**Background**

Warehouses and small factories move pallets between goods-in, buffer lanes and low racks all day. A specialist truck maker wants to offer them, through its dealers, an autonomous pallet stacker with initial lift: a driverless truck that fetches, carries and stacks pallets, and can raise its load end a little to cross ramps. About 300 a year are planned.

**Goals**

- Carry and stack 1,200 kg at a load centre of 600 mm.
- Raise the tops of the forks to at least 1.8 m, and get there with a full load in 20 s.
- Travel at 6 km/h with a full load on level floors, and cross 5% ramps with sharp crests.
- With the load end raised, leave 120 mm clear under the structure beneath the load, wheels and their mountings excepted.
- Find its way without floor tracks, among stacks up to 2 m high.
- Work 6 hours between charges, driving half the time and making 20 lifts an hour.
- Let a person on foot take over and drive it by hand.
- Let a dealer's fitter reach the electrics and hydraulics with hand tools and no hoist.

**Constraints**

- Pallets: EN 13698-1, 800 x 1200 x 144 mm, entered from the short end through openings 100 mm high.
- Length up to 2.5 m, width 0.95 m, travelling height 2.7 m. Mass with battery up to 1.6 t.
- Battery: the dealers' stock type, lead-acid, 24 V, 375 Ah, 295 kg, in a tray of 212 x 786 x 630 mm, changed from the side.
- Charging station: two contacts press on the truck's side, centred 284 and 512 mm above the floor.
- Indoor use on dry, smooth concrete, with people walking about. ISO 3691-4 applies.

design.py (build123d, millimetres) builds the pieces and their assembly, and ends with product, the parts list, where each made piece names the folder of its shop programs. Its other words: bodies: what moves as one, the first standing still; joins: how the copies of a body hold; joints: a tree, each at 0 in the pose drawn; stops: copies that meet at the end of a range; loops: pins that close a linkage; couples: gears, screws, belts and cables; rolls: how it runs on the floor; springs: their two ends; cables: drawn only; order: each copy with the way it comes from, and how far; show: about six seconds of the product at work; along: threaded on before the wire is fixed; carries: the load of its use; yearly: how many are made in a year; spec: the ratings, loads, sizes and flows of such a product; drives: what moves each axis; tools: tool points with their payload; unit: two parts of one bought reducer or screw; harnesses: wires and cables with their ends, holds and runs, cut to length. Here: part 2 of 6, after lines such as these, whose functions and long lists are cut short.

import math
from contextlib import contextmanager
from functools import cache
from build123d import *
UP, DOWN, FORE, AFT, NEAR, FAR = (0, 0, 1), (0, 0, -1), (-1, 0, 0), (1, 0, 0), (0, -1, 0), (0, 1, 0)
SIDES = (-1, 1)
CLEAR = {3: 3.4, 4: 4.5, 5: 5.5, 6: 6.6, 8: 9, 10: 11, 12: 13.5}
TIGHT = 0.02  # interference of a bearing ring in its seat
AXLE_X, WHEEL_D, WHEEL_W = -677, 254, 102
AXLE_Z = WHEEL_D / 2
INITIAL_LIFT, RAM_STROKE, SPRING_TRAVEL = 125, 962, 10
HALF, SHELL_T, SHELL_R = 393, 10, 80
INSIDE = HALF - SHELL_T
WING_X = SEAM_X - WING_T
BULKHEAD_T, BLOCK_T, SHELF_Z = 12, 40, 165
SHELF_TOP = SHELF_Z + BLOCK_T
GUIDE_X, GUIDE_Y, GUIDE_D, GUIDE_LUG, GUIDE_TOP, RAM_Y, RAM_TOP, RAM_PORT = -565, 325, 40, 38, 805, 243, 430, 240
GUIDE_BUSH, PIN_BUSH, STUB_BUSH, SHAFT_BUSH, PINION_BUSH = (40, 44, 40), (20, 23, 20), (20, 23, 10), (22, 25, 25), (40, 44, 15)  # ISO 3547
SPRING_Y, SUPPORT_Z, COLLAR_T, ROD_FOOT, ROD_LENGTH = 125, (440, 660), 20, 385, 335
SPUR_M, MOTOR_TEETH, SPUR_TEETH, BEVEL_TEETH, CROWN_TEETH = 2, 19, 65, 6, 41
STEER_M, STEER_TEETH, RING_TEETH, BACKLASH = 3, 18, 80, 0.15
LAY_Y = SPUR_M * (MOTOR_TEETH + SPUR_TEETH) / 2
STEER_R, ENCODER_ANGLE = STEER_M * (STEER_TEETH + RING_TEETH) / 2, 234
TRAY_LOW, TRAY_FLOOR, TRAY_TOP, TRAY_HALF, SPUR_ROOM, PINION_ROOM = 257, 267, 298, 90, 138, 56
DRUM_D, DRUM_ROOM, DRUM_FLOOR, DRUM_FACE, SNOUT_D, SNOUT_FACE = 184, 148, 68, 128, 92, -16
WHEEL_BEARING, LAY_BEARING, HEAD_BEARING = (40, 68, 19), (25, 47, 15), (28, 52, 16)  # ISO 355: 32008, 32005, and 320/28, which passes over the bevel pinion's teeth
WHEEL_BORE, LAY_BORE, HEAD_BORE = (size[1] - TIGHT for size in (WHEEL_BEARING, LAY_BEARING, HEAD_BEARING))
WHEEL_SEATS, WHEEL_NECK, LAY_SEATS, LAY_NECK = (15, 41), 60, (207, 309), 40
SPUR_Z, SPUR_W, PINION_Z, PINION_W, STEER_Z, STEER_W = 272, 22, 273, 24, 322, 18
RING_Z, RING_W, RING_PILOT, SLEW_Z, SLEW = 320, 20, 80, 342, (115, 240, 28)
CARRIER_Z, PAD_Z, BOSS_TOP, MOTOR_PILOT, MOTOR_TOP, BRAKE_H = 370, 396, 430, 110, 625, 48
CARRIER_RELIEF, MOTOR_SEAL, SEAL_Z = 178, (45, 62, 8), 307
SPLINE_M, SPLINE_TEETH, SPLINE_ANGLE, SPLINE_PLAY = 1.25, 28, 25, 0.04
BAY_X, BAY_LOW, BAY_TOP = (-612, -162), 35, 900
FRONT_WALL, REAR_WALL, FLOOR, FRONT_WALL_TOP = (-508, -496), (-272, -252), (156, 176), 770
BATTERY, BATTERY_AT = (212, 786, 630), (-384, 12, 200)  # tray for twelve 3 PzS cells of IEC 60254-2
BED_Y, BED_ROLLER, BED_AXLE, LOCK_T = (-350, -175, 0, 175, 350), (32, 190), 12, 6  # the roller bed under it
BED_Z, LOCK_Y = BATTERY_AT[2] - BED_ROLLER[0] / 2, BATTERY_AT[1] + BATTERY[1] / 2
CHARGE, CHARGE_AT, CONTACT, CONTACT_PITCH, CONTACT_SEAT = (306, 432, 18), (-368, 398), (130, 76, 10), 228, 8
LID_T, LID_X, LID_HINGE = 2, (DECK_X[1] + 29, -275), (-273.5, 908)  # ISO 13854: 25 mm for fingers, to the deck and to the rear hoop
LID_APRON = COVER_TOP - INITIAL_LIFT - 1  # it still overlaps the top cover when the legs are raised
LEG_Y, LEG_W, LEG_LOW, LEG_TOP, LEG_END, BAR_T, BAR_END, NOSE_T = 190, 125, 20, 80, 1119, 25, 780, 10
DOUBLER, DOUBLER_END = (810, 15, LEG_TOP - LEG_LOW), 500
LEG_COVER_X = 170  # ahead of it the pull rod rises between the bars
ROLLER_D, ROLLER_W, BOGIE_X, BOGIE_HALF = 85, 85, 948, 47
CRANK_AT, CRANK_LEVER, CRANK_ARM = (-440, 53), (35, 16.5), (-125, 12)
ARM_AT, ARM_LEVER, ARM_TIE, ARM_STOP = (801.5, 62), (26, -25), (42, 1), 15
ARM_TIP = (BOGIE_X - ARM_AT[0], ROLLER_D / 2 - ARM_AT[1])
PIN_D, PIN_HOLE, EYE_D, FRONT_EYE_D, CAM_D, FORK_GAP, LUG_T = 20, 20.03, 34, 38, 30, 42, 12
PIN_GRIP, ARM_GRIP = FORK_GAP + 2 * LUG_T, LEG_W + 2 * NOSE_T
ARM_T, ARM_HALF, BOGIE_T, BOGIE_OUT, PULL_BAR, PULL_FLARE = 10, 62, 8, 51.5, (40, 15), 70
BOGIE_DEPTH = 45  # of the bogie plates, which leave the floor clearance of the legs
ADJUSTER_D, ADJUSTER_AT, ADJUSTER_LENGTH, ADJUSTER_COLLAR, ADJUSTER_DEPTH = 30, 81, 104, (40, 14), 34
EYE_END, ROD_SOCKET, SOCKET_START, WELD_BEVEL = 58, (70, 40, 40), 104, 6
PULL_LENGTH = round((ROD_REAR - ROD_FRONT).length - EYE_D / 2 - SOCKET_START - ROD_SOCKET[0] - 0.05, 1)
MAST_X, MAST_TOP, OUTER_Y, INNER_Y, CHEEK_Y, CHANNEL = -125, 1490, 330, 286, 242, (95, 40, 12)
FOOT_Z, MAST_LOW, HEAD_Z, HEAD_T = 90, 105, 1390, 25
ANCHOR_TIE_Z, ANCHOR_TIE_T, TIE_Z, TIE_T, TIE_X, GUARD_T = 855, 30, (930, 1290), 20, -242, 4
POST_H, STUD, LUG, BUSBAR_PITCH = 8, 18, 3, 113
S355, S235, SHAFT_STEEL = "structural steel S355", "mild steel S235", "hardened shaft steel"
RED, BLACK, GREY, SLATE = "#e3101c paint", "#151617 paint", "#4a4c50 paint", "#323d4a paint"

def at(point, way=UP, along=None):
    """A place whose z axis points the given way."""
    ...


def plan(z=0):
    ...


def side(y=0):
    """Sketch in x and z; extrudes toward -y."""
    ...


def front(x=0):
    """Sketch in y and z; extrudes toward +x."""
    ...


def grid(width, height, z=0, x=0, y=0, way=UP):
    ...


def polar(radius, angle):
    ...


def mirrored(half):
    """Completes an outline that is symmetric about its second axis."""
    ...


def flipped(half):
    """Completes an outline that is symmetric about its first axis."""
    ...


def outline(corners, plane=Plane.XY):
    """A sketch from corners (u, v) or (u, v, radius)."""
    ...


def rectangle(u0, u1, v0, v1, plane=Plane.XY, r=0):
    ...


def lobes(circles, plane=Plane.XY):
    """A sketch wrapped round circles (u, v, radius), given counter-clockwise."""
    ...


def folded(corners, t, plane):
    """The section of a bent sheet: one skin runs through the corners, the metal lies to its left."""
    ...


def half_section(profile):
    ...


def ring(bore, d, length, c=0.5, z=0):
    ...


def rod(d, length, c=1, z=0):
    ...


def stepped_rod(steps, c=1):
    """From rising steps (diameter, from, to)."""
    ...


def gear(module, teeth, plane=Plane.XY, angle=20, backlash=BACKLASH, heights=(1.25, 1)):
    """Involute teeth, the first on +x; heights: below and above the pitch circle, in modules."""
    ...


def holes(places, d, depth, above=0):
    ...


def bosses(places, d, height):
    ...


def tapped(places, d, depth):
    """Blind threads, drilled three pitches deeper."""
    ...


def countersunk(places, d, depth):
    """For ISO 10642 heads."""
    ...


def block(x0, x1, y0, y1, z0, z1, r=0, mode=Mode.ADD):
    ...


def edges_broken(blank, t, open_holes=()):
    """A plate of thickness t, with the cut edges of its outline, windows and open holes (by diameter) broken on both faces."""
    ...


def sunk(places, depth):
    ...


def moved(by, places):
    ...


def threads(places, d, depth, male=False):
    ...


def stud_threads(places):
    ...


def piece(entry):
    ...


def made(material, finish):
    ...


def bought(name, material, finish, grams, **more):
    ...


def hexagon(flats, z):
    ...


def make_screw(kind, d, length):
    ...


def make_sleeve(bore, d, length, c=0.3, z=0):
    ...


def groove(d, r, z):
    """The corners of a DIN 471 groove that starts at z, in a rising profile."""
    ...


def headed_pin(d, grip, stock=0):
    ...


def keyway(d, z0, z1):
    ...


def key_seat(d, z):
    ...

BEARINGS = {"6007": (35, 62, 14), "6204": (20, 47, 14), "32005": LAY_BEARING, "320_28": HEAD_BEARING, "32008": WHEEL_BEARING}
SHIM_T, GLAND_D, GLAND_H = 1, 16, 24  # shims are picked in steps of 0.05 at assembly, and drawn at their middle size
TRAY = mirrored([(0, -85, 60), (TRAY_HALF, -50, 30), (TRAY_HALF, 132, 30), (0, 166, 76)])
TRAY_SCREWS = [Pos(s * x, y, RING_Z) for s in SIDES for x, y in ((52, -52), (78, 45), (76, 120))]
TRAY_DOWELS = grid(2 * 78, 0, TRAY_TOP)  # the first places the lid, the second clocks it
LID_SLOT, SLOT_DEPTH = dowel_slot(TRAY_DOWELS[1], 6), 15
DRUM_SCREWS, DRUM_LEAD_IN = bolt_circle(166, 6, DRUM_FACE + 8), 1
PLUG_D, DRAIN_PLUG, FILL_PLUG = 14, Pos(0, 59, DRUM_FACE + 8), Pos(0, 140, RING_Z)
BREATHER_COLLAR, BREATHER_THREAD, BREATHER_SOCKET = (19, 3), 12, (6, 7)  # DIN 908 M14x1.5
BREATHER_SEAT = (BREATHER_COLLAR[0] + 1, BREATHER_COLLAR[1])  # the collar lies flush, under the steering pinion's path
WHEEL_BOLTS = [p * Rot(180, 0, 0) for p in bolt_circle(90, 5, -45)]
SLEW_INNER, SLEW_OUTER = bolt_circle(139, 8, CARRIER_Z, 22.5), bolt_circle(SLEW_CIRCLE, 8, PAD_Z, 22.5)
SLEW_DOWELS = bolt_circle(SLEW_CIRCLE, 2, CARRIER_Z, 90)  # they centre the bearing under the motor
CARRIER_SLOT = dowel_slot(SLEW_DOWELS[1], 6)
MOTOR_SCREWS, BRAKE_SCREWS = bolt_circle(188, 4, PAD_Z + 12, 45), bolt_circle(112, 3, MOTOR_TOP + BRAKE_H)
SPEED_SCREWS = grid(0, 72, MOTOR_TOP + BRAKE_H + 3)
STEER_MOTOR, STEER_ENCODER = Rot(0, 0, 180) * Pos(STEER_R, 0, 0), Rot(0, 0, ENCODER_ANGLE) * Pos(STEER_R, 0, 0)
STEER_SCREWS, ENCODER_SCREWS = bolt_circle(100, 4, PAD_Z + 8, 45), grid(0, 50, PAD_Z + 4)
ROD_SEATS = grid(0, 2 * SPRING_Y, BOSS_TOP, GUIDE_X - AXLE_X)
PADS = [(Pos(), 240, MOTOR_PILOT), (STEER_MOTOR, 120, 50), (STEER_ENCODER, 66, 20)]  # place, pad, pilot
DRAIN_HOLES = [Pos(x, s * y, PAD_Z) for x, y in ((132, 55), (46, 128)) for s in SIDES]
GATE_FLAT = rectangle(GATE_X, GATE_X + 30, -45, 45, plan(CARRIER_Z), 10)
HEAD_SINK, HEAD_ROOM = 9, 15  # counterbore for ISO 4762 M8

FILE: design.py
@made(S355, "steel")
def make_gear_case_lid():
    with BuildPart() as lid:
        extrude(outline(TRAY, plan(TRAY_TOP)), RING_Z - TRAY_TOP)
        holes([Pos(0, 0, RING_Z)], RING_PILOT, 4)
        holes([Pos(0, 0, RING_Z)], MOTOR_SEAL[1], RING_Z - SEAL_Z)
        holes([Pos(0, 0, RING_Z)], 50, 30)
        holes([at((0, LAY_Y, TRAY_TOP), DOWN)], LAY_BORE, LAY_SEATS[1] + SHIM_T - TRAY_TOP)
        holes(TRAY_SCREWS, CLEAR[8], 30)
        holes(TRAY_SCREWS, HEAD_ROOM, HEAD_SINK)
        holes(TRAY_DOWELS[:1], 6, 0, 30)
        extrude(LID_SLOT, SLOT_DEPTH, mode=Mode.SUBTRACT)
        tapped(sunk(SLEW_INNER, CARRIER_Z - RING_Z), 8, 12)  # blind, so that no oil passes
        holes([FILL_PLUG], PLUG_D, 30)
        holes([FILL_PLUG], *BREATHER_SEAT)
    return lid.part


SPIGOT_R, SPIGOT_END, O_RING, O_GROOVE = DRUM_ROOM / 2 - 0.15, DRUM_FACE - 8, (143, 3), (143.2, 4)  # the groove squeezes the cord by 20%
O_RING_Z, BOLT_ROOM = DRUM_FACE - 4, (30, 5)
DRUM_COVER = [
    (0, SPIGOT_END), (SPIGOT_R, SPIGOT_END, 0.5), *[(r, O_RING_Z + s * O_GROOVE[1] / 2) for s in SIDES for r in (SPIGOT_R, O_GROOVE[0] / 2)[::-s]],
    (SPIGOT_R, DRUM_FACE), (DRUM_D / 2 - 2, DRUM_FACE), (DRUM_D / 2 - 2, DRUM_FACE + 8, 1), (0, DRUM_FACE + 8),
]
WHEEL_SHIM, SPACER_END = (WHEEL_BEARING[0], 50), WHEEL_SEATS[1] + 0.5 - SHIM_T
BEARING_SPACER = ring(WHEEL_BEARING[0] + 0.2, 48, SPACER_END - WHEEL_SEATS[0] + 0.5, z=WHEEL_SEATS[0] - 0.5)


@made("aluminium 6061-T6", "aluminium")
def make_drum_cover():
    with BuildPart() as cover:
        revolve(half_section(DRUM_COVER))
        holes([at((0, 0, SPIGOT_END), DOWN)], *BOLT_ROOM)
        holes(DRUM_SCREWS, CLEAR[6], 8)
        holes([DRAIN_PLUG], PLUG_D, 16)
    return cover.part


@piece({"bought": "ORING 143x3"})
def make_cover_seal():
    with BuildPart() as seal:
        Torus(sum(O_RING) / 2, O_RING[1] / 2)
    return seal.part


@bought("taper screw plug DIN906 M14x1.5, steel, hexagon socket 7", S235, "blackened steel", 9.4, threads=[thread | {"taper": "1:16"} for thread in threads([Pos()], PLUG_D, 10, True)])
def make_oil_plug():
    return make_screw("Set screw", PLUG_D, 10)


@bought("collar breather plug M14x1.5 with captive seal, sintered bronze filter and splash baffle, hexagon socket 6", "brass", "brass", 20, threads=threads([Pos()], PLUG_D, BREATHER_THREAD, True))
def make_breather_plug():
    (collar_d, collar_h), (flats, socket_depth) = BREATHER_COLLAR, BREATHER_SOCKET
    with BuildPart() as plug:
        revolve(half_section([(0, -BREATHER_THREAD), (PLUG_D / 2, -BREATHER_THREAD, 1), (PLUG_D / 2, 0), (collar_d / 2, 0), (collar_d / 2, collar_h, 0.5), (0, collar_h)]))
        extrude(hexagon(flats, collar_h - socket_depth), socket_depth, mode=Mode.SUBTRACT)
        Hole(1.5)
    return plug.part


@made("steel C45", "steel")
def make_bearing_spacer():
    """The shaft's end bolt clamps both cones against it and a shim, which is picked for 0.05 of end play."""
    with BuildPart() as spacer:
        revolve(half_section(BEARING_SPACER))
    return spacer.part


CROWN_FACE, CROWN_BACK, CROWN_HUB, END_PLATE_D, END_PLATE_T = WHEEL_SEATS[1] + WHEEL_BEARING[2] + SHIM_T, 112, 58, 48, 8
PILOT_END, SPLINE_START, SHAFT_END, SPLINE_RELIEF, SPLINE_D = 67, 79, 107, 31.5, SPLINE_M * (SPLINE_TEETH + 2)  # the hob runs out in the relief
WHEEL_SHAFT = [
    (0, -43), (29.97, -43, 1), (29.97, -33), (58, -33, 0.5), (58, -18, 0.5), (25, -18), (25, -4, 1), (20 + TIGHT / 2, -4), (20 + TIGHT / 2, PILOT_END, 0.7),
    (SPLINE_RELIEF / 2, PILOT_END), (SPLINE_RELIEF / 2, SPLINE_START), (SPLINE_D / 2, SPLINE_START), (SPLINE_D / 2, SHAFT_END, 1), (0, SHAFT_END),
]
END_PLATE = ring(CLEAR[12], END_PLATE_D, END_PLATE_T)


@made("alloy steel 42CrMo4", "steel")
def make_wheel_shaft():
    with BuildPart() as shaft:
        revolve(half_section(WHEEL_SHAFT))
        with BuildSketch(plan(SPLINE_START)):
            Circle(SPLINE_D)
            add(gear(SPLINE_M, SPLINE_TEETH, angle=SPLINE_ANGLE, backlash=SPLINE_PLAY, heights=(1.25, 1.2)), mode=Mode.SUBTRACT)
        extrude(amount=SHAFT_END - SPLINE_START, mode=Mode.SUBTRACT)
        tapped([Pos(0, 0, SHAFT_END)], 12, 24)
        holes(sunk(WHEEL_BOLTS, 12), 12, 15)
    return shaft.part


BEVEL_SET = "lapped spiral bevel reducer set 6:41, module 3.2, pinion shaft and crown wheel with its hub splined to suit, 28 x 1.25"


@bought(BEVEL_SET, "case-hardening steel 16MnCr5", "ground steel", 2500)
def make_crown_wheel():
    cone = lambda r: LAY_Y + 0.3 + r * BEVEL_TEETH / CROWN_TEETH
    with BuildPart() as crown:
        revolve(half_section([(0, CROWN_FACE), (CROWN_HUB / 2, CROWN_FACE, 1), (CROWN_HUB / 2, 98), (44, 98), (44, cone(44)), (65.5, cone(65.5)), (65.5, CROWN_BACK, 3), (0, CROWN_BACK)]))
        holes([at((0, 0, CROWN_FACE), DOWN)], WHEEL_BEARING[0] + 1.5 * TIGHT, PILOT_END + 2 - CROWN_FACE)  # centres it on the shaft
        holes([Pos(0, 0, CROWN_BACK)], END_PLATE_D + 1, CROWN_BACK - SHAFT_END - 1)
        extrude(gear(SPLINE_M, SPLINE_TEETH, plan(PILOT_END), SPLINE_ANGLE, 0, (0.8, 1.2)), CROWN_BACK - PILOT_END, mode=Mode.SUBTRACT)
    return crown.part


@bought(BEVEL_SET, "case-hardening steel 16MnCr5", "ground steel", 620)
def make_bevel_pinion():
    cone = [(r * BEVEL_TEETH / CROWN_TEETH, AXLE_Z + r) for r in (44, 67)]
    collar, top = LAY_SEATS[0] + HEAD_BEARING[2], SPUR_Z + SPUR_W - 0.5
    head, seat = ((size[0] + TIGHT) / 2 for size in (HEAD_BEARING, LAY_BEARING))
    with BuildPart() as pinion:
        revolve(half_section([(0, cone[0][1]), *cone, (head, cone[1][1], 1), (head, collar), (17, collar), (17, SPUR_Z), (14, SPUR_Z), (14, top), (seat, top), (seat, LAY_SEATS[1] - 1, 1), (0, LAY_SEATS[1] - 1)]))
        key_seat(28, SPUR_Z + SPUR_W / 2)
    return pinion.part


@made("steel C45", "steel")
def make_end_plate():
    """Clamps the crown wheel, the shims and the bearing cones on the wheel shaft."""
    return turned(END_PLATE)


@bought("shaft seal DIN 3760 50 x 68 x 8", "rubber NBR", "black rubber", 22)
def make_wheel_seal():
    return make_sleeve(50, WHEEL_BEARING[1], 8)


@bought("shaft seal DIN 3760 45 x 62 x 8", "rubber NBR", "black rubber", 19)
def make_motor_seal():
    return make_sleeve(*MOTOR_SEAL)


DRIVE_WHEEL = "drive wheel 254 x 102, polyurethane on cast iron, 5 holes on 90"


@bought(DRIVE_WHEEL, "cast iron", GREY, 6700)
def make_wheel_centre():
    with BuildPart() as centre:
        revolve(half_section([(30, -45), (94, -45), (99, -WHEEL_W / 2), (107, -WHEEL_W / 2), (107, WHEEL_W / 2), (100, WHEEL_W / 2), (96, -33, 6), (30, -33, 1)]))
        holes(WHEEL_BOLTS, CLEAR[12], 12)
    return centre.part


@bought(DRIVE_WHEEL, "polyurethane", "#b8792c rubber", 1850)
def make_drive_tyre():
    with BuildPart() as tyre:
        revolve(outline(flipped([(107, WHEEL_W / 2), (WHEEL_D / 2, WHEEL_W / 2 - 3, 6)]), Plane.XZ))
    return tyre.part


def tip_d(module, teeth):
    return module * (teeth + 2)


def gear_blank(bore, d, width):
    return [(bore / 2, 0, 0.5), (d / 2, 0), (d / 2, width), (bore / 2, width, 0.5)]


MOTOR_PINION, SPUR_WHEEL = gear_blank(16, tip_d(SPUR_M, MOTOR_TEETH), PINION_W), gear_blank(28, tip_d(SPUR_M, SPUR_TEETH), SPUR_W)
RING_TIP, RING_HUB = tip_d(STEER_M, RING_TEETH) / 2, SLEW_Z - RING_Z
RING_PILOTS = [(RING_PILOT - 0.06, -3, 0), (SLEW[0] - 0.06, RING_HUB, RING_HUB + 6)]  # diameter, from, to
STEER_TIP, STEER_HUB, STEER_KEY_Z, CLIP_ROOM = tip_d(STEER_M, STEER_TEETH) / 2, 36, STEER_Z + 21, (32, 4)
ENCODER_PINION, ENCODER_KEY_Z = gear_blank(12, 2 * STEER_TIP, STEER_W), STEER_Z + STEER_W / 2
JOURNAL_R, SLEEVE_R, SLEEVE_TOP, SLEEVE_ROOF = PINION_BUSH[0] / 2, PADS[1][2] / 2 + 0.03, PAD_Z - 9, STEER_Z + STEER_HUB + 1
STEERING_PINION = [(CLIP_ROOM[0] / 2, 0, 0.5), (STEER_TIP, 0), (STEER_TIP, STEER_W), (JOURNAL_R, STEER_W), (JOURNAL_R, STEER_HUB, 1), (10, STEER_HUB, 0.5), (10, CLIP_ROOM[1]), (CLIP_ROOM[0] / 2, CLIP_ROOM[1])]
PINION_SLEEVE = [
    (PINION_BUSH[1] / 2, SLEW_Z, 0.5), (26, SLEW_Z, 0.5), (26, CARRIER_Z), (SLEEVE_R, CARRIER_Z), (SLEEVE_R, SLEEVE_TOP, 1),
    (13.5, SLEEVE_TOP, 1), (13.5, SLEEVE_ROOF), (PINION_BUSH[1] / 2, SLEEVE_ROOF),
]


def ring_blank(stock=0):
    (r0, low, _), (r1, _, top) = ((d / 2 + stock, *span) for d, *span in RING_PILOTS)
    return [(33, low), (r0, low, 0.5 + stock), (r0, 0), (RING_TIP, 0), (RING_TIP, RING_W), (82, RING_W), (82, RING_HUB), (r1, RING_HUB), (r1, top, 0.5 + stock), (33, top)]


def toothed(profile, module, teeth, width):
    with BuildPart() as wheel:
        revolve(half_section(profile))
        Cylinder(module * (teeth / 2 - 1.5), 200, mode=Mode.INTERSECT)
        with BuildSketch():
            add(gear(module, teeth))
            Circle(module * (teeth / 2 - 2), mode=Mode.SUBTRACT)
        extrude(amount=width)
    return wheel.part


@made("case-hardening steel 16MnCr5", "steel")
def make_motor_pinion():
    with BuildPart() as pinion:
        add(toothed(MOTOR_PINION, SPUR_M, MOTOR_TEETH, PINION_W))
        keyway(16, 0, PINION_W)
    return pinion.part


@made("case-hardening steel 16MnCr5", "steel")
def make_spur_wheel():
    with BuildPart() as wheel:
        add(toothed(SPUR_WHEEL, SPUR_M, SPUR_TEETH, SPUR_W))
        keyway(28, 0, SPUR_W)
    return wheel.part


@made("alloy steel 42CrMo4", "steel")
def make_ring_gear():
    with BuildPart() as wheel:
        add(toothed(ring_blank(), STEER_M, RING_TEETH, RING_W))
        holes(sunk(SLEW_INNER, RING_Z), CLEAR[8], 60)
    return wheel.part


@made("alloy steel 42CrMo4", "steel")
def make_steering_pinion():
    with BuildPart() as pinion:
        add(toothed(STEERING_PINION, STEER_M, STEER_TEETH, STEER_W))
        keyway(20, 0, STEER_HUB)
    return pinion.part


@made("steel C45", "blackened steel")
def make_pinion_sleeve():
    """Its bush bears the pinion's hub just above the teeth, so that the gearmotor's shaft carries only torque."""
    with BuildPart() as sleeve:
        revolve(half_section(PINION_SLEEVE))
    return sleeve.part


@made("acetal (POM)", "white plastic")
def make_encoder_pinion():
    """Keyed, and caught between the shaft's shoulder and a circlip."""
    with BuildPart() as pinion:
        add(toothed(ENCODER_PINION, STEER_M, STEER_TEETH, STEER_W))
        keyway(12, 0, STEER_W)
    return pinion.part


SLEWING = "sealed slewing bearing 115 x 240 x 28, inner ring counterbored, outer ring tapped and with two dowel holes, static 135 kN"
RACE = [(88, SLEW_Z), (88, SLEW_Z + 8), (94, SLEW_Z + 14), (88, SLEW_Z + 20), (88, CARRIER_Z)]


@bought(SLEWING, "bearing steel 100Cr6", "ground steel", 2900)
def make_slewing_inner_ring():
    with BuildPart() as race:
        revolve(half_section([(SLEW[0] / 2, SLEW_Z, 1), *RACE, (SLEW[0] / 2, CARRIER_Z, 1)]))
        holes(SLEW_INNER, CLEAR[8], SLEW[2])
        holes(SLEW_INNER, HEAD_ROOM, HEAD_SINK)
    return race.part


@bought(SLEWING, "bearing steel 100Cr6", "ground steel", 4200, threads=threads(sunk(SLEW_OUTER, PAD_Z - CARRIER_Z), 8, SLEW[2]))
def make_slewing_outer_ring():
    with BuildPart() as race:
        revolve(half_section([(SLEW[1] / 2, SLEW_Z, 1), *[(r + 0.05, z) for r, z in RACE], (SLEW[1] / 2, CARRIER_Z, 1)]))
        holes(SLEW_OUTER, 8, 60)
        holes(SLEW_DOWELS, 6, 13)
    return race.part


def carrier_casting(stock=0):
    """A ring plate with pads for the motors and two bosses for the rods; parted at its underside."""
    low, deck, draft = CARRIER_Z - stock, PAD_Z - 8, math.tan(math.radians(2))
    ear, grow = GUIDE_X - AXLE_X, stock * draft
    with BuildPart() as carrier:
        rim = [(ear, -SPRING_Y, 38), (ear, SPRING_Y, 38), (0, 0, 126), (-STEER_R, 0, 64), (*polar(STEER_R, ENCODER_ANGLE), 37)]
        extrude(lobes([(x, y, r + grow) for x, y, r in rim], plan(low)), deck - low, taper=2)
        for place, d, top in [(p, d, PAD_Z) for p, d, _ in PADS] + [(Pos(ear, s * SPRING_Y), 68, BOSS_TOP) for s in SIDES]:
            with Locations(place * Pos(0, 0, deck)):
                Cone(d / 2 + (top - deck) * draft, d / 2 - grow, top + stock - deck, align=(Align.CENTER, Align.CENTER, Align.MIN))
        fillet([e for e in carrier.edges().filter_by_position(Axis.Z, deck - 0.01, deck + 0.01) if e.is_interior], 3)
    return carrier.part


@made("ductile iron", GREY)
def make_carrier():
    with BuildPart() as carrier:
        add(carrier_casting())
        for place, _, pilot in PADS:
            holes([place * Pos(0, 0, PAD_Z)], pilot, 30)
        holes([at((0, 0, CARRIER_Z), DOWN)], CARRIER_RELIEF, 1.5)
        holes(ROD_SEATS, GUIDE_D + 0.02, BOSS_TOP - ROD_FOOT)
        holes(ROD_SEATS, CLEAR[12], 70)
        holes(SLEW_OUTER, CLEAR[8], 30)
        holes(SLEW_OUTER, HEAD_ROOM, HEAD_SINK)
        holes(SLEW_DOWELS[:1], 6, 0, 30)
        extrude(CARRIER_SLOT, SLOT_DEPTH, mode=Mode.SUBTRACT)
        holes(DRAIN_HOLES, CLEAR[6], 30)
        extrude(GATE_FLAT, 30, mode=Mode.SUBTRACT)
        holes(MOTOR_SCREWS, 8, 40)
        holes(moved(STEER_MOTOR, STEER_SCREWS), 6, 40)
        holes(moved(STEER_ENCODER, ENCODER_SCREWS), 5, 40)
    return carrier.part


MOTOR = "AC traction motor 24 V 3 kW S2-60 min, 3520 rpm, 8.1 N m, 21 N m peak"
MOTOR_STUDS = [Pos(x, -104, 618) for x in (-32, 0, 32)]


@bought(MOTOR, "aluminium", "aluminium", 18500, threads=threads(sunk(BRAKE_SCREWS, BRAKE_H), 6, 15) + stud_threads(MOTOR_STUDS))
def make_traction_stator():
    with BuildPart() as motor:
        fins = [p for z in range(440, 580, 20) for p in ((85, z), (79, z + 2), (79, z + 10), (85, z + 12))]
        case = [(MOTOR_PILOT / 2 - 0.02, PAD_Z - 20, 1), (MOTOR_PILOT / 2 - 0.02, PAD_Z), (103, PAD_Z), (103, PAD_Z + 12), (85, PAD_Z + 12), *fins, (85, MOTOR_TOP, 4)]
        revolve(half_section([(22.55, PAD_Z - 20), *case, (12.55, MOTOR_TOP), (12.55, 600), (48, 600), (48, 420), (22.55, 420)]))
        block(-50, 50, -120, -60, 590, 612, 5)
        bosses(sunk(MOTOR_STUDS, 6), 18, 6)
        bosses(MOTOR_STUDS, 8, STUD)
        holes(MOTOR_SCREWS, CLEAR[8], 12)
        holes(sunk(BRAKE_SCREWS, BRAKE_H), 6, 15)
    return motor.part


@bought(MOTOR, "steel", "steel", 8500)
def make_traction_rotor():
    shoulder = PINION_Z + PINION_W
    with BuildPart() as rotor:
        core = [(22.5, 420.1), (28, 420.1), (28, 445), (47.5, 445), (47.5, 575), (18, 575), (18, 599.9), (12.5, 599.9), (12.5, MOTOR_TOP + 0.2), (10, MOTOR_TOP + 0.2), (10, 692, 1), (0, 692)]
        revolve(half_section([(0, PINION_Z - 3.5), (8, PINION_Z - 3.5, 0.5), *groove(16, 8, PINION_Z - 1.1), (8, shoulder), (22.5, shoulder, 1.5), *core]))
        key_seat(16, PINION_Z + PINION_W / 2)
        key_seat(20, MOTOR_TOP + 15)
    return rotor.part


BRAKE = "spring-applied brake 23 N m, 24 V 30 W, bore 20, 128 x 48"


@bought(BRAKE, "steel", "blackened steel", 2700, threads=threads(sunk(SPEED_SCREWS, 3), 4, 10))
def make_brake_magnet():
    with BuildPart() as brake:
        revolve(half_section([(r, MOTOR_TOP + z) for r, z in ((50, 0), (64, 0), (64, BRAKE_H), (20, BRAKE_H), (20, 10.4), (50, 10.4))]))
        holes(BRAKE_SCREWS, CLEAR[6], BRAKE_H)
        holes(sunk(SPEED_SCREWS, 3), 4, 10)
    return brake.part


@bought(BRAKE, "steel", "steel", 300)
def make_brake_disc():
    with BuildPart() as disc:
        revolve(half_section([(r, MOTOR_TOP + z) for r, z in ((10, 0.2), (48, 0.2), (48, 10.2), (18, 10.2), (18, 28), (10, 28))]))
        keyway(20, MOTOR_TOP, MOTOR_TOP + 28)
    return disc.part


SPEED_ENCODER = "hollow-shaft safety encoder, two channels, 24 V, bore 20 with clamp ring"


def hollow_encoder(hub, screws):
    with BuildPart() as case:
        revolve(half_section([(hub - 2, 0), (30, 0), (30, 20, 1), (hub - 2, 20), (hub - 2, 17.1), (hub + 0.05, 17.1), (hub + 0.05, 2.9), (hub - 2, 2.9)]))
        for s in SIDES:
            block(-7, 7, s * 24, s * (screws / 2 + 6), 0, 3, 3)
        holes(grid(0, screws, 3), CLEAR[4], 3)
    return case.part


@bought(SPEED_ENCODER, "aluminium", "black plastic", 160)
def make_speed_encoder():
    return hollow_encoder(15, 72)


@bought(SPEED_ENCODER, "steel", "steel", 40)
def make_speed_encoder_hub():
    return make_sleeve(20, 30, 14, z=3)


GEARMOTOR = "steering motor 24 V 0.3 kW with Hall encoder and planetary gearbox 50:1, 60 rpm, 40 N m"


@bought(GEARMOTOR, "aluminium", "black paint", 4300)
def make_steering_motor():
    with BuildPart() as motor:
        revolve(half_section([(12.55, -8), (24.98, -8, 1), (24.98, 0), (40, 0), (40, 70), (37, 72), (37, 168, 4), (0, 168), (0, 20.1), (15.05, 20.1), (15.05, 9.9), (12.55, 9.9)]))
        with BuildSketch():
            RectangleRounded(85, 85, 6)
            Circle(30, mode=Mode.SUBTRACT)
        extrude(amount=8)
        holes(sunk(STEER_SCREWS, PAD_Z), CLEAR[6], 8)
    return motor.part


@bought(GEARMOTOR, "steel", "steel", 300)
def make_steering_shaft():
    stub = [(0, STEER_Z), (10, STEER_Z, 0.5), *groove(20, 10, STEER_Z + CLIP_ROOM[1] - 1.3), (10, STEER_Z + STEER_HUB)]
    with BuildPart() as shaft:
        revolve(half_section([*stub, (12.5, STEER_Z + STEER_HUB), (12.5, PAD_Z + 10), (15, PAD_Z + 10), (15, PAD_Z + 20), (0, PAD_Z + 20)]))
        key_seat(20, STEER_KEY_Z)
    return shaft.part


ANGLE_ENCODER = "two-channel absolute multiturn safety encoder 36 mm, CANopen Safety, 24 V, shouldered shaft 12 with key seat and circlip groove"


@bought(ANGLE_ENCODER, "aluminium", "aluminium", 170)
def make_steering_encoder():
    with BuildPart() as encoder:
        revolve(half_section([(8.05, -6), (9.98, -6, 0.5), (9.98, 0), (31, 0), (31, 4), (18, 4), (18, 46, 2), (0, 46), (0, 14.1), (11.05, 14.1), (11.05, 7.9), (8.05, 7.9)]))
        holes(sunk(ENCODER_SCREWS, PAD_Z), CLEAR[5], 4)
    return encoder.part


@bought(ANGLE_ENCODER, "stainless steel 303", "stainless steel", 135)
def make_steering_encoder_shaft():
    stub = [(0, STEER_Z - 3.5), (6, STEER_Z - 3.5, 0.5), *groove(12, 6, STEER_Z - 1.1), (6, STEER_Z + STEER_W)]
    with BuildPart() as shaft:
        revolve(half_section([*stub, (8, STEER_Z + STEER_W), (8, PAD_Z + 8), (11, PAD_Z + 8), (11, PAD_Z + 14), (0, PAD_Z + 14)]))
        key_seat(12, ENCODER_KEY_Z)
    return shaft.part


# ---------------------------------------------------------------- load frame and battery

CHARGE_PLATE = at((CHARGE_AT[0], -HALF, CHARGE_AT[1]), NEAR)
CHARGE_SCREWS, CHARGE_POCKET, CONTACTS = grid(92, 60, CONTACT_SEAT), (48, 30), grid(0, CONTACT_PITCH, CONTACT_SEAT)
CONTACT_SCREWS = [Pos(u, 0, CONTACT[2]) for u in (-48, 0, 48)]
LINER_T, STRAP, POST_U, POST_D, POST_LONG = 1, (-85, 146, 25, 6), 134, 20, 22  # a strap leads each contact to a post behind the rear wall
STRAP_SCREW = Pos(POST_U, 0, 0)
CONTACT_LUGS = [CHARGE_PLATE * c * at((POST_U, 0, -STRAP[3] - POST_LONG), DOWN) for c in CONTACTS]
BUFFERS = [at((BATTERY_AT[0], -INSIDE, z), FAR) for z in (232, 570)]
LOCK_X = (FRONT_WALL[1] + 10, REAR_WALL[0] - 10)

LOCK_SCREWS = [at((BATTERY_AT[0] + u, LOCK_Y + LOCK_T, sum(FLOOR) / 2), FAR) for u in (-70, 0, 70)]
BED_SCREWS = [[at((x, y, BED_Z), way) for y in BED_Y] for x, way in ((FRONT_WALL[0], FORE), (REAR_WALL[1], AFT))]
TIE_BOLTS = [at((REAR_WALL[0], y, ANCHOR_TIE_Z + ANCHOR_TIE_T / 2), FORE) for y in (-300, -170, 170, 300)]
MAST_BOLT_X = (MAST_X - 38, MAST_X + 50)
BAR_Y = [s * LEG_Y + k * (LEG_W - BAR_T) / 2 for s in SIDES for k in SIDES]
LID_TOP = BAY_TOP + LID_T
HINGES = [Pos(LID_HINGE[0], y, LID_TOP) for y in (-250, 0, 250)]
PULL, PULL_CUP, PULL_SCREWS = Pos(-558, 0, LID_TOP), (36, 96, 18), grid(0, 114, 2)
HINGE_SCREWS = {s: grid(0, 36, 3, s * 13) for s in SIDES}
MANIFOLD, MANIFOLD_SCREWS = at((REAR_WALL[1], 0, 340), AFT), grid(30, 0, 30, y=-12)
WALL_PASS, LOOP_Y = {"charge": (-306, 805), "sensors": (-38, 832)}, -100
WALL_ELBOW, ELBOW_THREAD = at((REAR_WALL[1], 30, 842), AFT), 16
ELBOW_PORTS = {"in": at((0, 0, -34), DOWN), "out": at((0, -28, 18), NEAR)}
SENSOR_HUB, HUB_SCREWS = at((REAR_WALL[1], WALL_PASS["sensors"][0] - 24, 520), AFT), grid(88, 0, 5)
HUB_PORTS = {name: at((u, s * 25, 16), (0, s, 0)) for name, u, s in (("load", -24, 1), ("trunk", 24, 1), ("charge", -24, -1), ("scanner", 0, -1), ("height", 24, -1))}
# IEC 62485-3: the charge relay stands outside the bay, over 0.5 m from the cells' plugs and below them
RELAY, RELAY_SIZE, RELAY_SCREWS = at((REAR_WALL[1], -278, 225), AFT), (100, 80, 48), grid(118, 60, 5)
LASHING_D = 32


def bay_side(window):
    x0, x1 = BAY_X
    with BuildPart() as plate:
        edge = [(x0, BAY_LOW, 25), (-230, BAY_LOW, 80), (x1, 65, 20), (x1, 745, 10), (-195, 765, 20), (-203, BAY_TOP, 30), (x0, BAY_TOP, 25)]
        extrude(outline(edge, side()), SHELL_T)
        extrude(window, SHELL_T, mode=Mode.SUBTRACT)
        holes([at((-418, 0, 106), FAR)], LASHING_D, SHELL_T)  # lashing point
    return plate.part


def charging_side_blank():
    here = Pos(0, INSIDE, 0)
    with BuildPart() as plate:
        add(bay_side(rectangle(FRONT_WALL[1], -290, 600, 856, side(), 18)))
        holes(moved(here * CHARGE_PLATE, CHARGE_SCREWS), 8, 30)
        holes(moved(here, CONTACT_LUGS), POST_D + 12, 30)
    return plate.part


@made(S355, RED)
def make_charging_side():
    return edges_broken(charging_side_blank(), SHELL_T, (LASHING_D,))


def battery_side_blank():
    with BuildPart() as plate:
        add(bay_side(outline([(FRONT_WALL[1], FLOOR[0]), (REAR_WALL[0], FLOOR[0]), (REAR_WALL[0], 856, 18), (FRONT_WALL[1], 856, 18)], side())))
        extrude(rectangle(CRANK_AT[0] - 14, CRANK_AT[0] + 14, 0, CRANK_AT[1] + 14, side(), 14), SHELL_T, mode=Mode.SUBTRACT)  # lets the cross shaft in
    return plate.part


@made(S355, RED)
def make_battery_side():
    return edges_broken(battery_side_blank(), SHELL_T, (LASHING_D,))


@made(S355, RED)
def make_battery_lock():
    with BuildPart() as lock:
        extrude(rectangle(*LOCK_X, FLOOR[0] - 2, BATTERY_AT[2] + 45, side(LOCK_Y + LOCK_T), 6), LOCK_T)
        countersunk(LOCK_SCREWS, 6, LOCK_T)
    return lock.part


@made(S355, RED)
def make_bay_floor():
    with BuildPart() as floor:
        block(FRONT_WALL[1], REAR_WALL[0], -INSIDE, INSIDE, *FLOOR)
        block(*LOCK_X, INSIDE, LOCK_Y, *FLOOR)
        with BuildSketch(plan(FLOOR[0])):
            with Locations(*[(BATTERY_AT[0], y) for y in BED_Y]):
                RectangleRounded(BED_ROLLER[1] + 10, BED_ROLLER[0] + 4, 5)
        extrude(amount=FLOOR[1] - FLOOR[0], mode=Mode.SUBTRACT)
        tapped(sunk(LOCK_SCREWS, LOCK_T), 6, 16)
    return floor.part


BED_NAME, BED_HALF = "battery roller 32 x 190 on ball bearings, 160 kg, axle 12 x 224 tapped M8", (REAR_WALL[0] - FRONT_WALL[1]) / 2
BED_ENDS = [at((0, 0, s * BED_HALF), (0, 0, s)) for s in SIDES]


@bought(BED_NAME, "steel", "zinc steel", 190, threads=threads(BED_ENDS, 8, 18))
def make_bed_axle():
    r, race = BED_AXLE / 2, BED_ROLLER[1] / 2 - 12
    with BuildPart() as axle:
        revolve(half_section(flipped([(0, -BED_HALF), (r, -BED_HALF), (r, 0.1 - race), (9, 0.1 - race), (9, 3 - race), (r, 3 - race)])))
        holes(BED_ENDS, 8, 18)
    return axle.part


@bought(BED_NAME, "steel", "zinc steel", 390)
def make_bed_roller():
    r, end = (size / 2 for size in BED_ROLLER)
    return turned(flipped([(r - 2, 12 - end), (BED_AXLE / 2 + 0.04, 12 - end), (BED_AXLE / 2 + 0.04, -end), (r, -end, 1)]))


@made(S355, RED)
def make_front_wall():
    with BuildPart() as wall:
        post = [(LOOP_Y + 18, FRONT_WALL_TOP, 8), (LOOP_Y + 18, 888, 5), (LOOP_Y - 18, 888, 5), (LOOP_Y - 18, FRONT_WALL_TOP, 8)]  # carries the hose and cable loops
        extrude(outline([(-INSIDE, FLOOR[1] - 10), (INSIDE, FLOOR[1] - 10), (INSIDE, FRONT_WALL_TOP), *post, (-INSIDE, FRONT_WALL_TOP)], front(FRONT_WALL[0])), FRONT_WALL[1] - FRONT_WALL[0])
        countersunk(BED_SCREWS[0], 8, 20)
    return wall.part


@bought("edge guard for 12 mm plate, rubber with a steel spine, cut to 190", "rubber EPDM", "black rubber", 35)
def make_edge_guard():
    half = (FRONT_WALL[1] - FRONT_WALL[0]) / 2
    with BuildPart() as guard:
        extrude(outline(mirrored([(half, 0), (half, -14), (half + 2.5, -14), (half + 2.5, 3, 3)]), side()), 95, both=True)
    return guard.part


def rear_wall_blank():
    t = REAR_WALL[1] - REAR_WALL[0]
    with BuildPart() as wall:
        block(*REAR_WALL, -INSIDE, INSIDE, FLOOR[0], LID_TOP)
        holes(TIE_BOLTS, CLEAR[12], t)
        holes([at((REAR_WALL[0], y, z), FORE) for y, z in WALL_PASS.values()], 44, t)
        holes([WALL_ELBOW], ELBOW_THREAD, t)
        countersunk(BED_SCREWS[1], 8, t)
        holes(moved(MANIFOLD, sunk(MANIFOLD_SCREWS, 30)), 6, t)
        tapped([h * p for h in HINGES for p in sunk(HINGE_SCREWS[1], 3)], 5, 12)
        holes(moved(SENSOR_HUB, sunk(HUB_SCREWS, 5)), 5, t)
        holes(moved(RELAY, sunk(RELAY_SCREWS, 5)), 5, t)
    return wall.part


@made(S355, RED)
def make_rear_wall():
    return edges_broken(rear_wall_blank(), REAR_WALL[1] - REAR_WALL[0])


@made(S355, RED)
def make_guide_lug():
    with BuildPart() as lug:
        extrude(outline(flipped([(FRONT_WALL[0] - GUIDE_X, GUIDE_LUG), (-GUIDE_LUG, GUIDE_LUG, 8)])), BLOCK_T)
        Hole(GUIDE_BUSH[1] / 2)
    return lug.part


@made(S355, RED)
def make_ram_lug():
    with BuildPart() as lug:
        extrude(outline(flipped([(FRONT_WALL[0] - GUIDE_X, 32), (-30, 32, 20)])), BLOCK_T)
        Hole(CLEAR[12] / 2)
    return lug.part


def battery_lid_blank():
    with BuildPart() as lid:
        extrude(folded([(LID_X[1], LID_TOP), (LID_X[0], LID_TOP, 7), (LID_X[0], LID_APRON)], LID_T, side()), HALF - 2, both=True)
        for s in SIDES:
            block(LID_X[0] - 20, LID_X[0] + 16, s * (INSIDE - 5), s * 420, LID_APRON, LID_TOP, 5, Mode.SUBTRACT)  # the apron hangs between the side plates
        with BuildSketch(Plane(PULL)):
            RectangleRounded(PULL_CUP[0] + 1, PULL_CUP[1] + 1, 6)
        extrude(amount=-LID_T, mode=Mode.SUBTRACT)
        holes(moved(PULL, PULL_SCREWS), CLEAR[4], 10)
        holes([h * p for h in HINGES for p in HINGE_SCREWS[-1]], CLEAR[5], 10)
    return lid.part


@made(S235, "#2b2d31 paint")
def make_battery_lid():
    return edges_broken(battery_lid_blank(), LID_T)


@bought("recessed pull 130 x 50, cup 96 x 36 x 18", "PA6", "black plastic", 35)
def make_lid_pull():
    w, length, depth = PULL_CUP[0] / 2, PULL_CUP[1] / 2, PULL_CUP[2]
    with BuildPart() as pull:
        block(-25, 25, -65, 65, 0, 2, 8)
        block(-w, w, -length, length, -depth, 0, 6)
        block(2 - w, w - 2, 2 - length, length - 2, 2 - depth, -1, 4, Mode.SUBTRACT)
        block(12 - w, w - 2, 2 - length, length - 2, -1, 2, 4, Mode.SUBTRACT)
        holes(PULL_SCREWS, CLEAR[4], 2)
    return pull.part


HINGE = "friction hinge 60 x 40, 3.5 N m"


def hinge_leaf(s, knuckles):
    with BuildPart() as leaf:
        block(s * 6.2, s * 20, -30, 30, 0, 3)
        for y, length in knuckles:
            bosses([at((0, y, 6), FAR)], 11, length)
            block(0, s * 7, y, y + length, 0.5, 3)
        holes(HINGE_SCREWS[s], CLEAR[5], 3)
    return leaf.part


@bought(HINGE, "zinc", "black paint", 45)
def make_fixed_leaf():
    with BuildPart() as leaf:
        add(hinge_leaf(1, ((-30, 8), (22, 8))))
        bosses([at((0, -30, 6), FAR)], 6, 60)
    return leaf.part


@bought(HINGE, "zinc", "black paint", 45)
def make_lid_leaf():
    with BuildPart() as leaf:
        add(hinge_leaf(-1, ((-21.9, 43.8),)))
        holes([at((0, 30, 6), FAR)], 6.04, 60)
    return leaf.part


BATTERY_NAME = "lead-acid traction battery 24 V 375 Ah, 12 cells 3 PzS in a steel tray, with twin pole fuse 300 A and 125 A, and SB175 charge socket"
CELL_PITCH, CELL_TOP, FUSE_H = 65, 575, 18
INLET = (26, 80, 54)  # the charge socket stands on the tray's rim, clear of the cells' plugs
INLET_PLACE = Pos((BATTERY[0] - INLET[0]) / 2, -120, CELL_TOP + INLET[2] / 2)
POLES = {s: Pos(-60, s * 5.5 * CELL_PITCH, CELL_TOP + 4) for s in SIDES}


@bought(BATTERY_NAME, "steel", "black paint", 41000)
def make_battery_tray():
    w, length, high = (v / k for v, k in zip(BATTERY, (2, 2, 1)))
    with BuildPart() as tray:
        block(-w, w, -length, length, 0, CELL_TOP, 6)
        block(-w + 6, w - 6, -6 * CELL_PITCH, 6 * CELL_PITCH, 6, CELL_TOP, mode=Mode.SUBTRACT)
        for y in (length, -6 * CELL_PITCH):
            extrude(outline(mirrored([(w - 8, CELL_TOP), (w - 14, high, 12)]), side(y)), length - 6 * CELL_PITCH)
        holes([at((0, length, high - 26), FAR)], 32, 2 * length)  # lifting eyes
    return tray.part


@bought(BATTERY_NAME, "PP", "#3a3a38 plastic", 12 * 21000)
def make_battery_cells():
    with BuildPart() as cell:
        block(-100, 100, -CELL_PITCH / 2, CELL_PITCH / 2, 6, CELL_TOP - 10, 4)
        chamfer(cell.faces().sort_by(Axis.Z)[-1].edges(), 2)
        bosses(grid(120, 0, CELL_TOP - 10), 24, 14)
        bosses([Pos(0, 0, CELL_TOP - 10)], 36, 20)
    with BuildPart() as cells:
        with GridLocations(0, CELL_PITCH, 1, 12):
            add(cell.part)
    return cells.part


@bought(BATTERY_NAME, "copper", "yellow plastic", 180)
def make_cell_link():
    with BuildPart() as link:
        block(-16, 16, -CELL_PITCH / 2 - 16, CELL_PITCH / 2 + 16, CELL_TOP + 4, CELL_TOP + 18, 16)
    return link.part


@bought(BATTERY_NAME, "PBT-GF30", "red plastic", 90)
def make_pole_fuse():
    with BuildPart() as fuse:
        block(-15, 15, -15, 15, 0, FUSE_H, 3)
    return fuse.part


@bought(BATTERY_NAME, "PC", "grey plastic", 150)
def make_charge_socket():
    with BuildPart() as socket:
        Box(*INLET)
        fillet(socket.edges().filter_by(Axis.Y), 2)
    return socket.part


@bought("sealed two-pole charge contactor 24 V 125 A, IP67, with voltage detector, potted 25 mm2 leads and M8 pilot socket", "PBT-GF30", "black plastic", 750)
def make_charge_relay():
    w, h, depth = RELAY_SIZE[0] / 2, RELAY_SIZE[1] / 2, RELAY_SIZE[2]
    with BuildPart() as relay:
        block(-w, w, -h, h, 0, depth, 5)
        chamfer(relay.faces().sort_by(Axis.Z)[-1].edges(), 2)
        block(-w - 16, w + 16, -h, h, 0, 5, 4)
        holes(RELAY_SCREWS, CLEAR[5], 5)
    return relay.part


@bought("self-adhesive rubber pad 100 x 40 x 2.5", "rubber NR", "black rubber", 12)
def make_battery_buffer():
    with BuildPart() as buffer:
        block(-50, 50, -20, 20, 0, 2.5, 3)  # the battery lock squeezes it by 0.5
    return buffer.part


CHARGE_BEVEL, CHARGE_CORNER, CONTACT_CORNER, CONTACT_POST = 7, 16, 10, rod(POST_D, POST_LONG, 0.5)
CHARGE_RECESSES = [
    place * rectangle(-w / 2, w / 2, -h / 2, h / 2, plan(CHARGE[2] - CONTACT_SEAT), CONTACT_CORNER)
    for places, (w, h) in ((CONTACTS, (CONTACT[0] + 1, CONTACT[1] + 1)), (CHARGE_SCREWS, CHARGE_POCKET)) for place in places
]
STRAP_GROOVES = [Pos(0, c.position.Y) * rectangle(STRAP[0] - 4, STRAP[1] + 4, -STRAP[2] / 2 - 1, STRAP[2] / 2 + 1, plan(LINER_T), 6) for c in CONTACTS]


def charge_outline(z):
    return rectangle(-CHARGE[0] / 2, CHARGE[0] / 2, -CHARGE[1] / 2, CHARGE[1] / 2, plan(z), CHARGE_CORNER)


@made("HDPE", "#14c48c plastic")
def make_charging_plate():
    with BuildPart() as plate:
        extrude(charge_outline(LINER_T), CHARGE[2] - LINER_T)
        chamfer(plate.faces().sort_by(Axis.Z)[-1].edges(), CHARGE_BEVEL)
        extrude(CHARGE_RECESSES, CONTACT_SEAT - CHARGE[2], mode=Mode.SUBTRACT)
        holes(CHARGE_SCREWS, CLEAR[8], CONTACT_SEAT)
        extrude(STRAP_GROOVES, CONTACT_SEAT - LINER_T, mode=Mode.SUBTRACT)
    return plate.part


@made("HDPE", "#14c48c plastic")
def make_charging_liner():
    """Insulates the straps from the side plate."""
    with BuildPart() as liner:
        extrude(charge_outline(0), LINER_T)
        holes(CHARGE_SCREWS, CLEAR[8], CONTACT_SEAT)
        holes([c * STRAP_SCREW for c in CONTACTS], POST_D + 0.5, CONTACT_SEAT)
    return liner.part


@made("copper", "tin")
def make_contact_strap():
    with BuildPart() as strap:
        block(*STRAP[:2], -STRAP[2] / 2, STRAP[2] / 2, -STRAP[3], 0)
        holes(CONTACT_SCREWS, 6, 20)
        countersunk([STRAP_SCREW], 8, STRAP[3])
    return strap.part


@made("copper", "copper")
def make_charging_contact():
    with BuildPart() as contact:
        with BuildSketch():
            RectangleRounded(*CONTACT[:2], CONTACT_CORNER)
        extrude(amount=CONTACT[2])
        countersunk(CONTACT_SCREWS, 6, CONTACT[2])
    return contact.part


@made("brass C360", "brass")
def make_contact_post():
    with BuildPart() as post:
        revolve(half_section(CONTACT_POST))
        holes([Pos(0, 0, POST_LONG)], 8, POST_LONG)
    return post.part


# ---------------------------------------------------------------- legs and initial lift


def leg_bar_blank():
    """Its slanted end stops the wheel arm a few degrees past full lift, short of dead centre."""
    with BuildPart() as bar:
        top = [(BAR_END, LEG_TOP - 14), (BAR_END, LEG_TOP), (-50, LEG_TOP, 25), (-65, FOOT_Z), (-200, FOOT_Z, 15), (REAR_WALL[1] + 10, FLOOR[0]), (FRONT_WALL[1], FLOOR[0])]
        extrude(outline([(FRONT_WALL[1], LEG_LOW, 20), (BAR_END - ARM_STOP, LEG_LOW), *top], side()), BAR_T / 2, both=True)
        holes([at((CRANK_AT[0], BAR_T / 2, CRANK_AT[1]), FAR)], SHAFT_BUSH[1], BAR_T)
        tapped([Pos(x, 0, FOOT_Z) for x in MAST_BOLT_X], 10, 18)
    return bar.part


@made(S355, RED)
def make_leg_bar():
    return edges_broken(leg_bar_blank(), BAR_T)


@made(S355, RED)
def make_leg_doubler():
    """Lies inside each bar where the leg's moment is greatest."""
    with BuildPart() as doubler:
        Box(*DOUBLER)
    return doubler.part


@made(S355, RED)
def make_leg_cover():
    wide, step = LEG_W / 2 - BAR_T, DOUBLER_END + 2
    narrow = wide - DOUBLER[1]
    with BuildPart() as cover:
        extrude(outline(flipped([(BAR_END, wide), (step, wide), (step, narrow, 2), (LEG_COVER_X, narrow)]), plan(LEG_TOP - 6)), 6)
    return cover.part


def leg_cheek_blank():
    with BuildPart() as cheek:
        extrude(outline([(715, LEG_LOW, 6), (1000, LEG_LOW, 80), (1065, 38), (1065, LEG_TOP - 2), (715, LEG_TOP - 2, 6)], side()), NOSE_T / 2, both=True)
        holes([at((ARM_AT[0], NOSE_T / 2, ARM_AT[1]), FAR)], PIN_D, NOSE_T)
    return cheek.part


@made(S355, RED)
def make_leg_cheek():
    return edges_broken(leg_cheek_blank(), NOSE_T)


@made(S355, RED)
def make_leg_tip():
    with BuildPart() as tip:
        extrude(outline(flipped([(LEG_END, 40, 30), (1078, LEG_W / 2, 30), (1045, LEG_W / 2)])), BLOCK_T)
    return tip.part


HUB_D, LEVER_Y = 36, ARM_HALF - ARM_T - LUG_T
CRANK_HUB = ring(SHAFT_BUSH[0] + 0.03, HUB_D, 74, z=-37)
CROSS_SHAFT = rod(SHAFT_BUSH[0], 2 * LEG_Y + LEG_W, z=-LEG_Y - LEG_W / 2)
FRONT_EYE_W, REAR_EYE_W = 2 * PIN_BUSH[2], 2 * LEVER_Y - 1
REAR_EYE = ring(PIN_BUSH[1], EYE_D, REAR_EYE_W, z=-REAR_EYE_W / 2)
EYE_THREAD, SOCKET_THREAD = at((EYE_END, 0, 0), AFT), at((0, 0, 0), FORE)
COLLAR_R, COLLAR_END, THREAD_RELIEF, TOMMY_HOLE = ADJUSTER_COLLAR[0] / 2, ADJUSTER_COLLAR[1] / 2, (27.7, 6), (6, 6)
ROD_ADJUSTER = flipped([
    (0, -ADJUSTER_LENGTH / 2), (ADJUSTER_D / 2, -ADJUSTER_LENGTH / 2, 1.2), (ADJUSTER_D / 2, -COLLAR_END - THREAD_RELIEF[1]),
    (THREAD_RELIEF[0] / 2, -COLLAR_END - THREAD_RELIEF[1]), (THREAD_RELIEF[0] / 2, -COLLAR_END), (COLLAR_R, -COLLAR_END, 0.5),
])
TOMMY_HOLES = [Rot(0, 0, 60 * k) * at((COLLAR_R, 0, 0), AFT) for k in range(6)]
TIE_BAR = (20, 2 * (ARM_HALF - ARM_T), 12)
CAM_ROLLER = ring(PIN_BUSH[1], CAM_D, FORK_GAP - 1, z=0.5 - FORK_GAP / 2)
SHORT_PIN, ARM_PIN = headed_pin(PIN_D, PIN_GRIP), headed_pin(PIN_D, ARM_GRIP)
ROD_PIN_STEPS = [(PIN_D + 0.03, -ARM_HALF, -LEVER_Y - 1), (PIN_D - 0.03, -LEVER_Y - 1, ARM_HALF)]  # press seat and journal: diameter, from, to
ROLLER_AXLE = rod(PIN_D, 2 * BOGIE_OUT, 0.5, -BOGIE_OUT)
BOGIE_STUB = rod(PIN_D - 0.03, ARM_HALF - BOGIE_OUT + BOGIE_T, 0.5, -BOGIE_T / 2)


def turned(profile):
    with BuildPart() as part:
        revolve(half_section(profile))
    return part.part


@made(S355, BLACK)
def make_crank_plate():
    with BuildPart() as plate:
        extrude(lobes([(*CRANK_ARM, 20), (0, 0, 31), (*CRANK_LEVER, 20), (-20, 12, 31)], side()), LUG_T / 2, both=True)
        holes([at((0, LUG_T / 2, 0), FAR)], HUB_D + 0.3, LUG_T)
        holes([at((x, LUG_T / 2, z), FAR) for x, z in (CRANK_ARM, CRANK_LEVER)], PIN_D, LUG_T)
    return plate.part


@made(S355, BLACK)
def make_crank_hub():
    with BuildPart() as hub:
        revolve(half_section(CRANK_HUB))
        holes([at((0, HUB_D / 2, 0), FAR)], 8, HUB_D + 1, 1)
    return hub.part


@made(SHAFT_STEEL, "ground steel")
def make_cross_shaft():
    with BuildPart() as shaft:
        revolve(half_section(CROSS_SHAFT))
        holes([at((0, HUB_D / 2, s * LEG_Y), FAR) for s in SIDES], 8, HUB_D)
    return shaft.part


@made("alloy steel 42CrMo4", "blackened steel")
def make_cam_roller():
    return turned(CAM_ROLLER)


def pull_bar():
    end, half = PULL_LENGTH / 2, PULL_BAR[0] / 2
    with BuildPart() as bar:
        extrude(outline(flipped([(end, PULL_FLARE / 2), (end - 40, PULL_FLARE / 2, 80), (end - 140, half, 80), (-end, half)])), PULL_BAR[1] / 2, both=True)
    return bar.part


@made(S355, BLACK)
def make_pull_rod():
    """Flares at the rear, so that it pulls on the eye over its bushes. Both ends are bevelled for K welds right through."""
    with BuildPart() as bar:
        add(pull_bar())
        across = bar.edges().filter_by(Axis.Y).group_by(Axis.X)
        chamfer(across[0] + across[-1], WELD_BEVEL)
    return bar.part


def eye_blank(stock=0):
    r, end = FRONT_EYE_D / 2, EYE_END + stock
    with BuildPart() as eye:
        extrude(outline(flipped([(end, r), (-r, r, r)]), side()), FRONT_EYE_W / 2, both=True)
    return eye.part


@made(S355, BLACK)
def make_front_eye():
    with BuildPart() as eye:
        add(eye_blank())
        holes([at((0, FRONT_EYE_W / 2, 0), FAR)], PIN_BUSH[1], FRONT_EYE_W)
        tapped([EYE_THREAD], ADJUSTER_D, ADJUSTER_DEPTH)
    return eye.part


@made("alloy steel 42CrMo4", "blackened steel")
def make_rod_adjuster():
    """A turnbuckle stud, right-handed in the eye and left-handed in the socket: a sixth of a turn with a tommy bar moves the leg's tip by 3."""
    with BuildPart() as stud:
        revolve(half_section(ROD_ADJUSTER))
        holes(TOMMY_HOLES, *TOMMY_HOLE)
    return stud.part


@bought("slotted lock nut DIN 981 KM6, M30 x 1.5", "steel", "blackened steel", 43, threads=threads([Pos(0, 0, 7)], ADJUSTER_D, 7))
def make_adjuster_nut():
    with BuildPart() as nut:
        revolve(half_section(ring(ADJUSTER_D, 45, 7)))
        with PolarLocations(45 / 2, 4):
            Box(4, 5, 14, mode=Mode.SUBTRACT)
    return nut.part


@made(S355, BLACK)
def make_rod_socket():
    with BuildPart() as socket:
        Box(*ROD_SOCKET, align=(Align.MIN, Align.CENTER, Align.CENTER))
        tapped([SOCKET_THREAD], ADJUSTER_D, ADJUSTER_DEPTH)  # left-handed
    return socket.part


@made(S355, BLACK)
def make_rear_eye():
    return turned(REAR_EYE)


@made("alloy steel 42CrMo4", "blackened steel")
def make_short_pin():
    return turned(SHORT_PIN)


@made("alloy steel 42CrMo4", "blackened steel")
def make_arm_pin():
    return turned(ARM_PIN)


@made(S355, BLACK)
def make_arm_plate():
    with BuildPart() as plate:
        extrude(lobes([(0, 0, EYE_D / 2), (*ARM_LEVER, EYE_D / 2), (*ARM_TIP, 20)], side()), ARM_T / 2, both=True)
        for (x, z), d in (((0, 0), PIN_BUSH[1]), (ARM_LEVER, PIN_D), (ARM_TIP, STUB_BUSH[1])):
            holes([at((x, ARM_T / 2, z), FAR)], d, ARM_T)
    return plate.part


@made(S355, BLACK)
def make_lever_lug():
    """Doubles the arm plate round the pivot and the rod pin."""
    with BuildPart() as lug:
        extrude(lobes([(0, 0, EYE_D / 2), (*ARM_LEVER, EYE_D / 2)], side()), LUG_T / 2, both=True)
        for (x, z), d in (((0, 0), PIN_BUSH[1]), (ARM_LEVER, PIN_D)):
            holes([at((x, LUG_T / 2, z), FAR)], d, LUG_T)
    return lug.part


@made(S355, BLACK)
def make_arm_tie():
    with BuildPart() as bar:
        Box(*TIE_BAR)
    return bar.part


def cross_drilled(profile, z):
    with BuildPart() as pin:
        revolve(half_section(profile))
        holes([at((0, PIN_D / 2, s * z), FAR) for s in SIDES], 4, PIN_D + 1, 1)
    return pin.part


@made("alloy steel 42CrMo4", "blackened steel")
def make_rod_pin():
    """Goes in journal first, so that its press seat never enters the bushes."""
    return turned(stepped_rod(ROD_PIN_STEPS))


@made(SHAFT_STEEL, "ground steel")
def make_roller_axle():
    return cross_drilled(ROLLER_AXLE, BOGIE_OUT - BOGIE_T / 2)


@made("alloy steel 42CrMo4", "blackened steel")
def make_bogie_plate():
    with BuildPart() as plate:
        extrude(rectangle(-BOGIE_HALF - 18, BOGIE_HALF + 18, -BOGIE_DEPTH / 2, BOGIE_DEPTH / 2, side(), 14), BOGIE_T / 2, both=True)
        for x in (-BOGIE_HALF, 0, BOGIE_HALF):
            holes([at((x, BOGIE_T / 2, 0), FAR)], PIN_HOLE if x else PIN_D, BOGIE_T)
            holes([Pos(x, 0, BOGIE_DEPTH / 2)], 4, BOGIE_DEPTH)
    return plate.part


@made("alloy steel 42CrMo4", "blackened steel")
def make_bogie_stub():
    return cross_drilled(BOGIE_STUB, 0)


@bought("load roller 85 x 85, polyurethane on steel, seats for 6204", "polyurethane", "#6b5a45 rubber", 1350)
def make_load_roller():
    seat = (BEARINGS["6204"][1] - TIGHT) / 2
    return turned(flipped([(20, ROLLER_W / 2 - 14), (seat, ROLLER_W / 2 - 14), (seat, ROLLER_W / 2), (ROLLER_D / 2, ROLLER_W / 2, 3)]))


def barrel(d, ram, length, stroke):
    """A plunger cylinder's tube: the ram's stop ring runs between the base and the gland."""
    return [(0, 0), (d / 2, 0), (d / 2, length - 40), (d / 2 + 2, length - 38), (d / 2 + 2, length, 2), (ram / 2 + 0.05, length), (ram / 2 + 0.05, 45 + stroke), (ram / 2 + 4, 45 + stroke), (ram / 2 + 4, 30), (0, 30)]


def plunger(ram, top):
    with BuildPart() as part:
        revolve(half_section([(0, 30), (ram / 2 + 3.9, 30), (ram / 2 + 3.9, 45), (ram / 2, 45), (ram / 2, top, 1), (0, top)]))
        holes([Pos(0, 0, top)], 12, 24)
    return part.part


SHORT_RAM = 40
SHORT_CYLINDER = f"single-acting hydraulic cylinder, plunger {SHORT_RAM} x {INITIAL_LIFT}, 200 bar, port G1/4"
LONG_CYLINDER = "single-acting hydraulic cylinder, plunger 35 x 962, 200 bar, port G1/4 with hose-burst valve and elbow"
PORT_X = WING_X - 20  # the short cylinders' ports reach through the wings
CYLINDER_SCREWS, CYLINDER_PORT = [Pos(s * 32, -s * 20, 8) for s in SIDES], Pos(-90, 0, 60)


@bought(SHORT_CYLINDER, "steel", "black paint", 2100, threads=threads([at((0, 0, 0), DOWN)], 12, 22))
def make_initial_lift_barrel():
    with BuildPart() as tube:
        revolve(half_section(barrel(60, SHORT_RAM, 205, INITIAL_LIFT)))
        bosses([at((-26, 0, RAM_PORT - SHELF_TOP), FORE)], 19, GUIDE_X - PORT_X - 26)
        holes([at((0, 0, 0), DOWN)], 12, 22)
    return tube.part
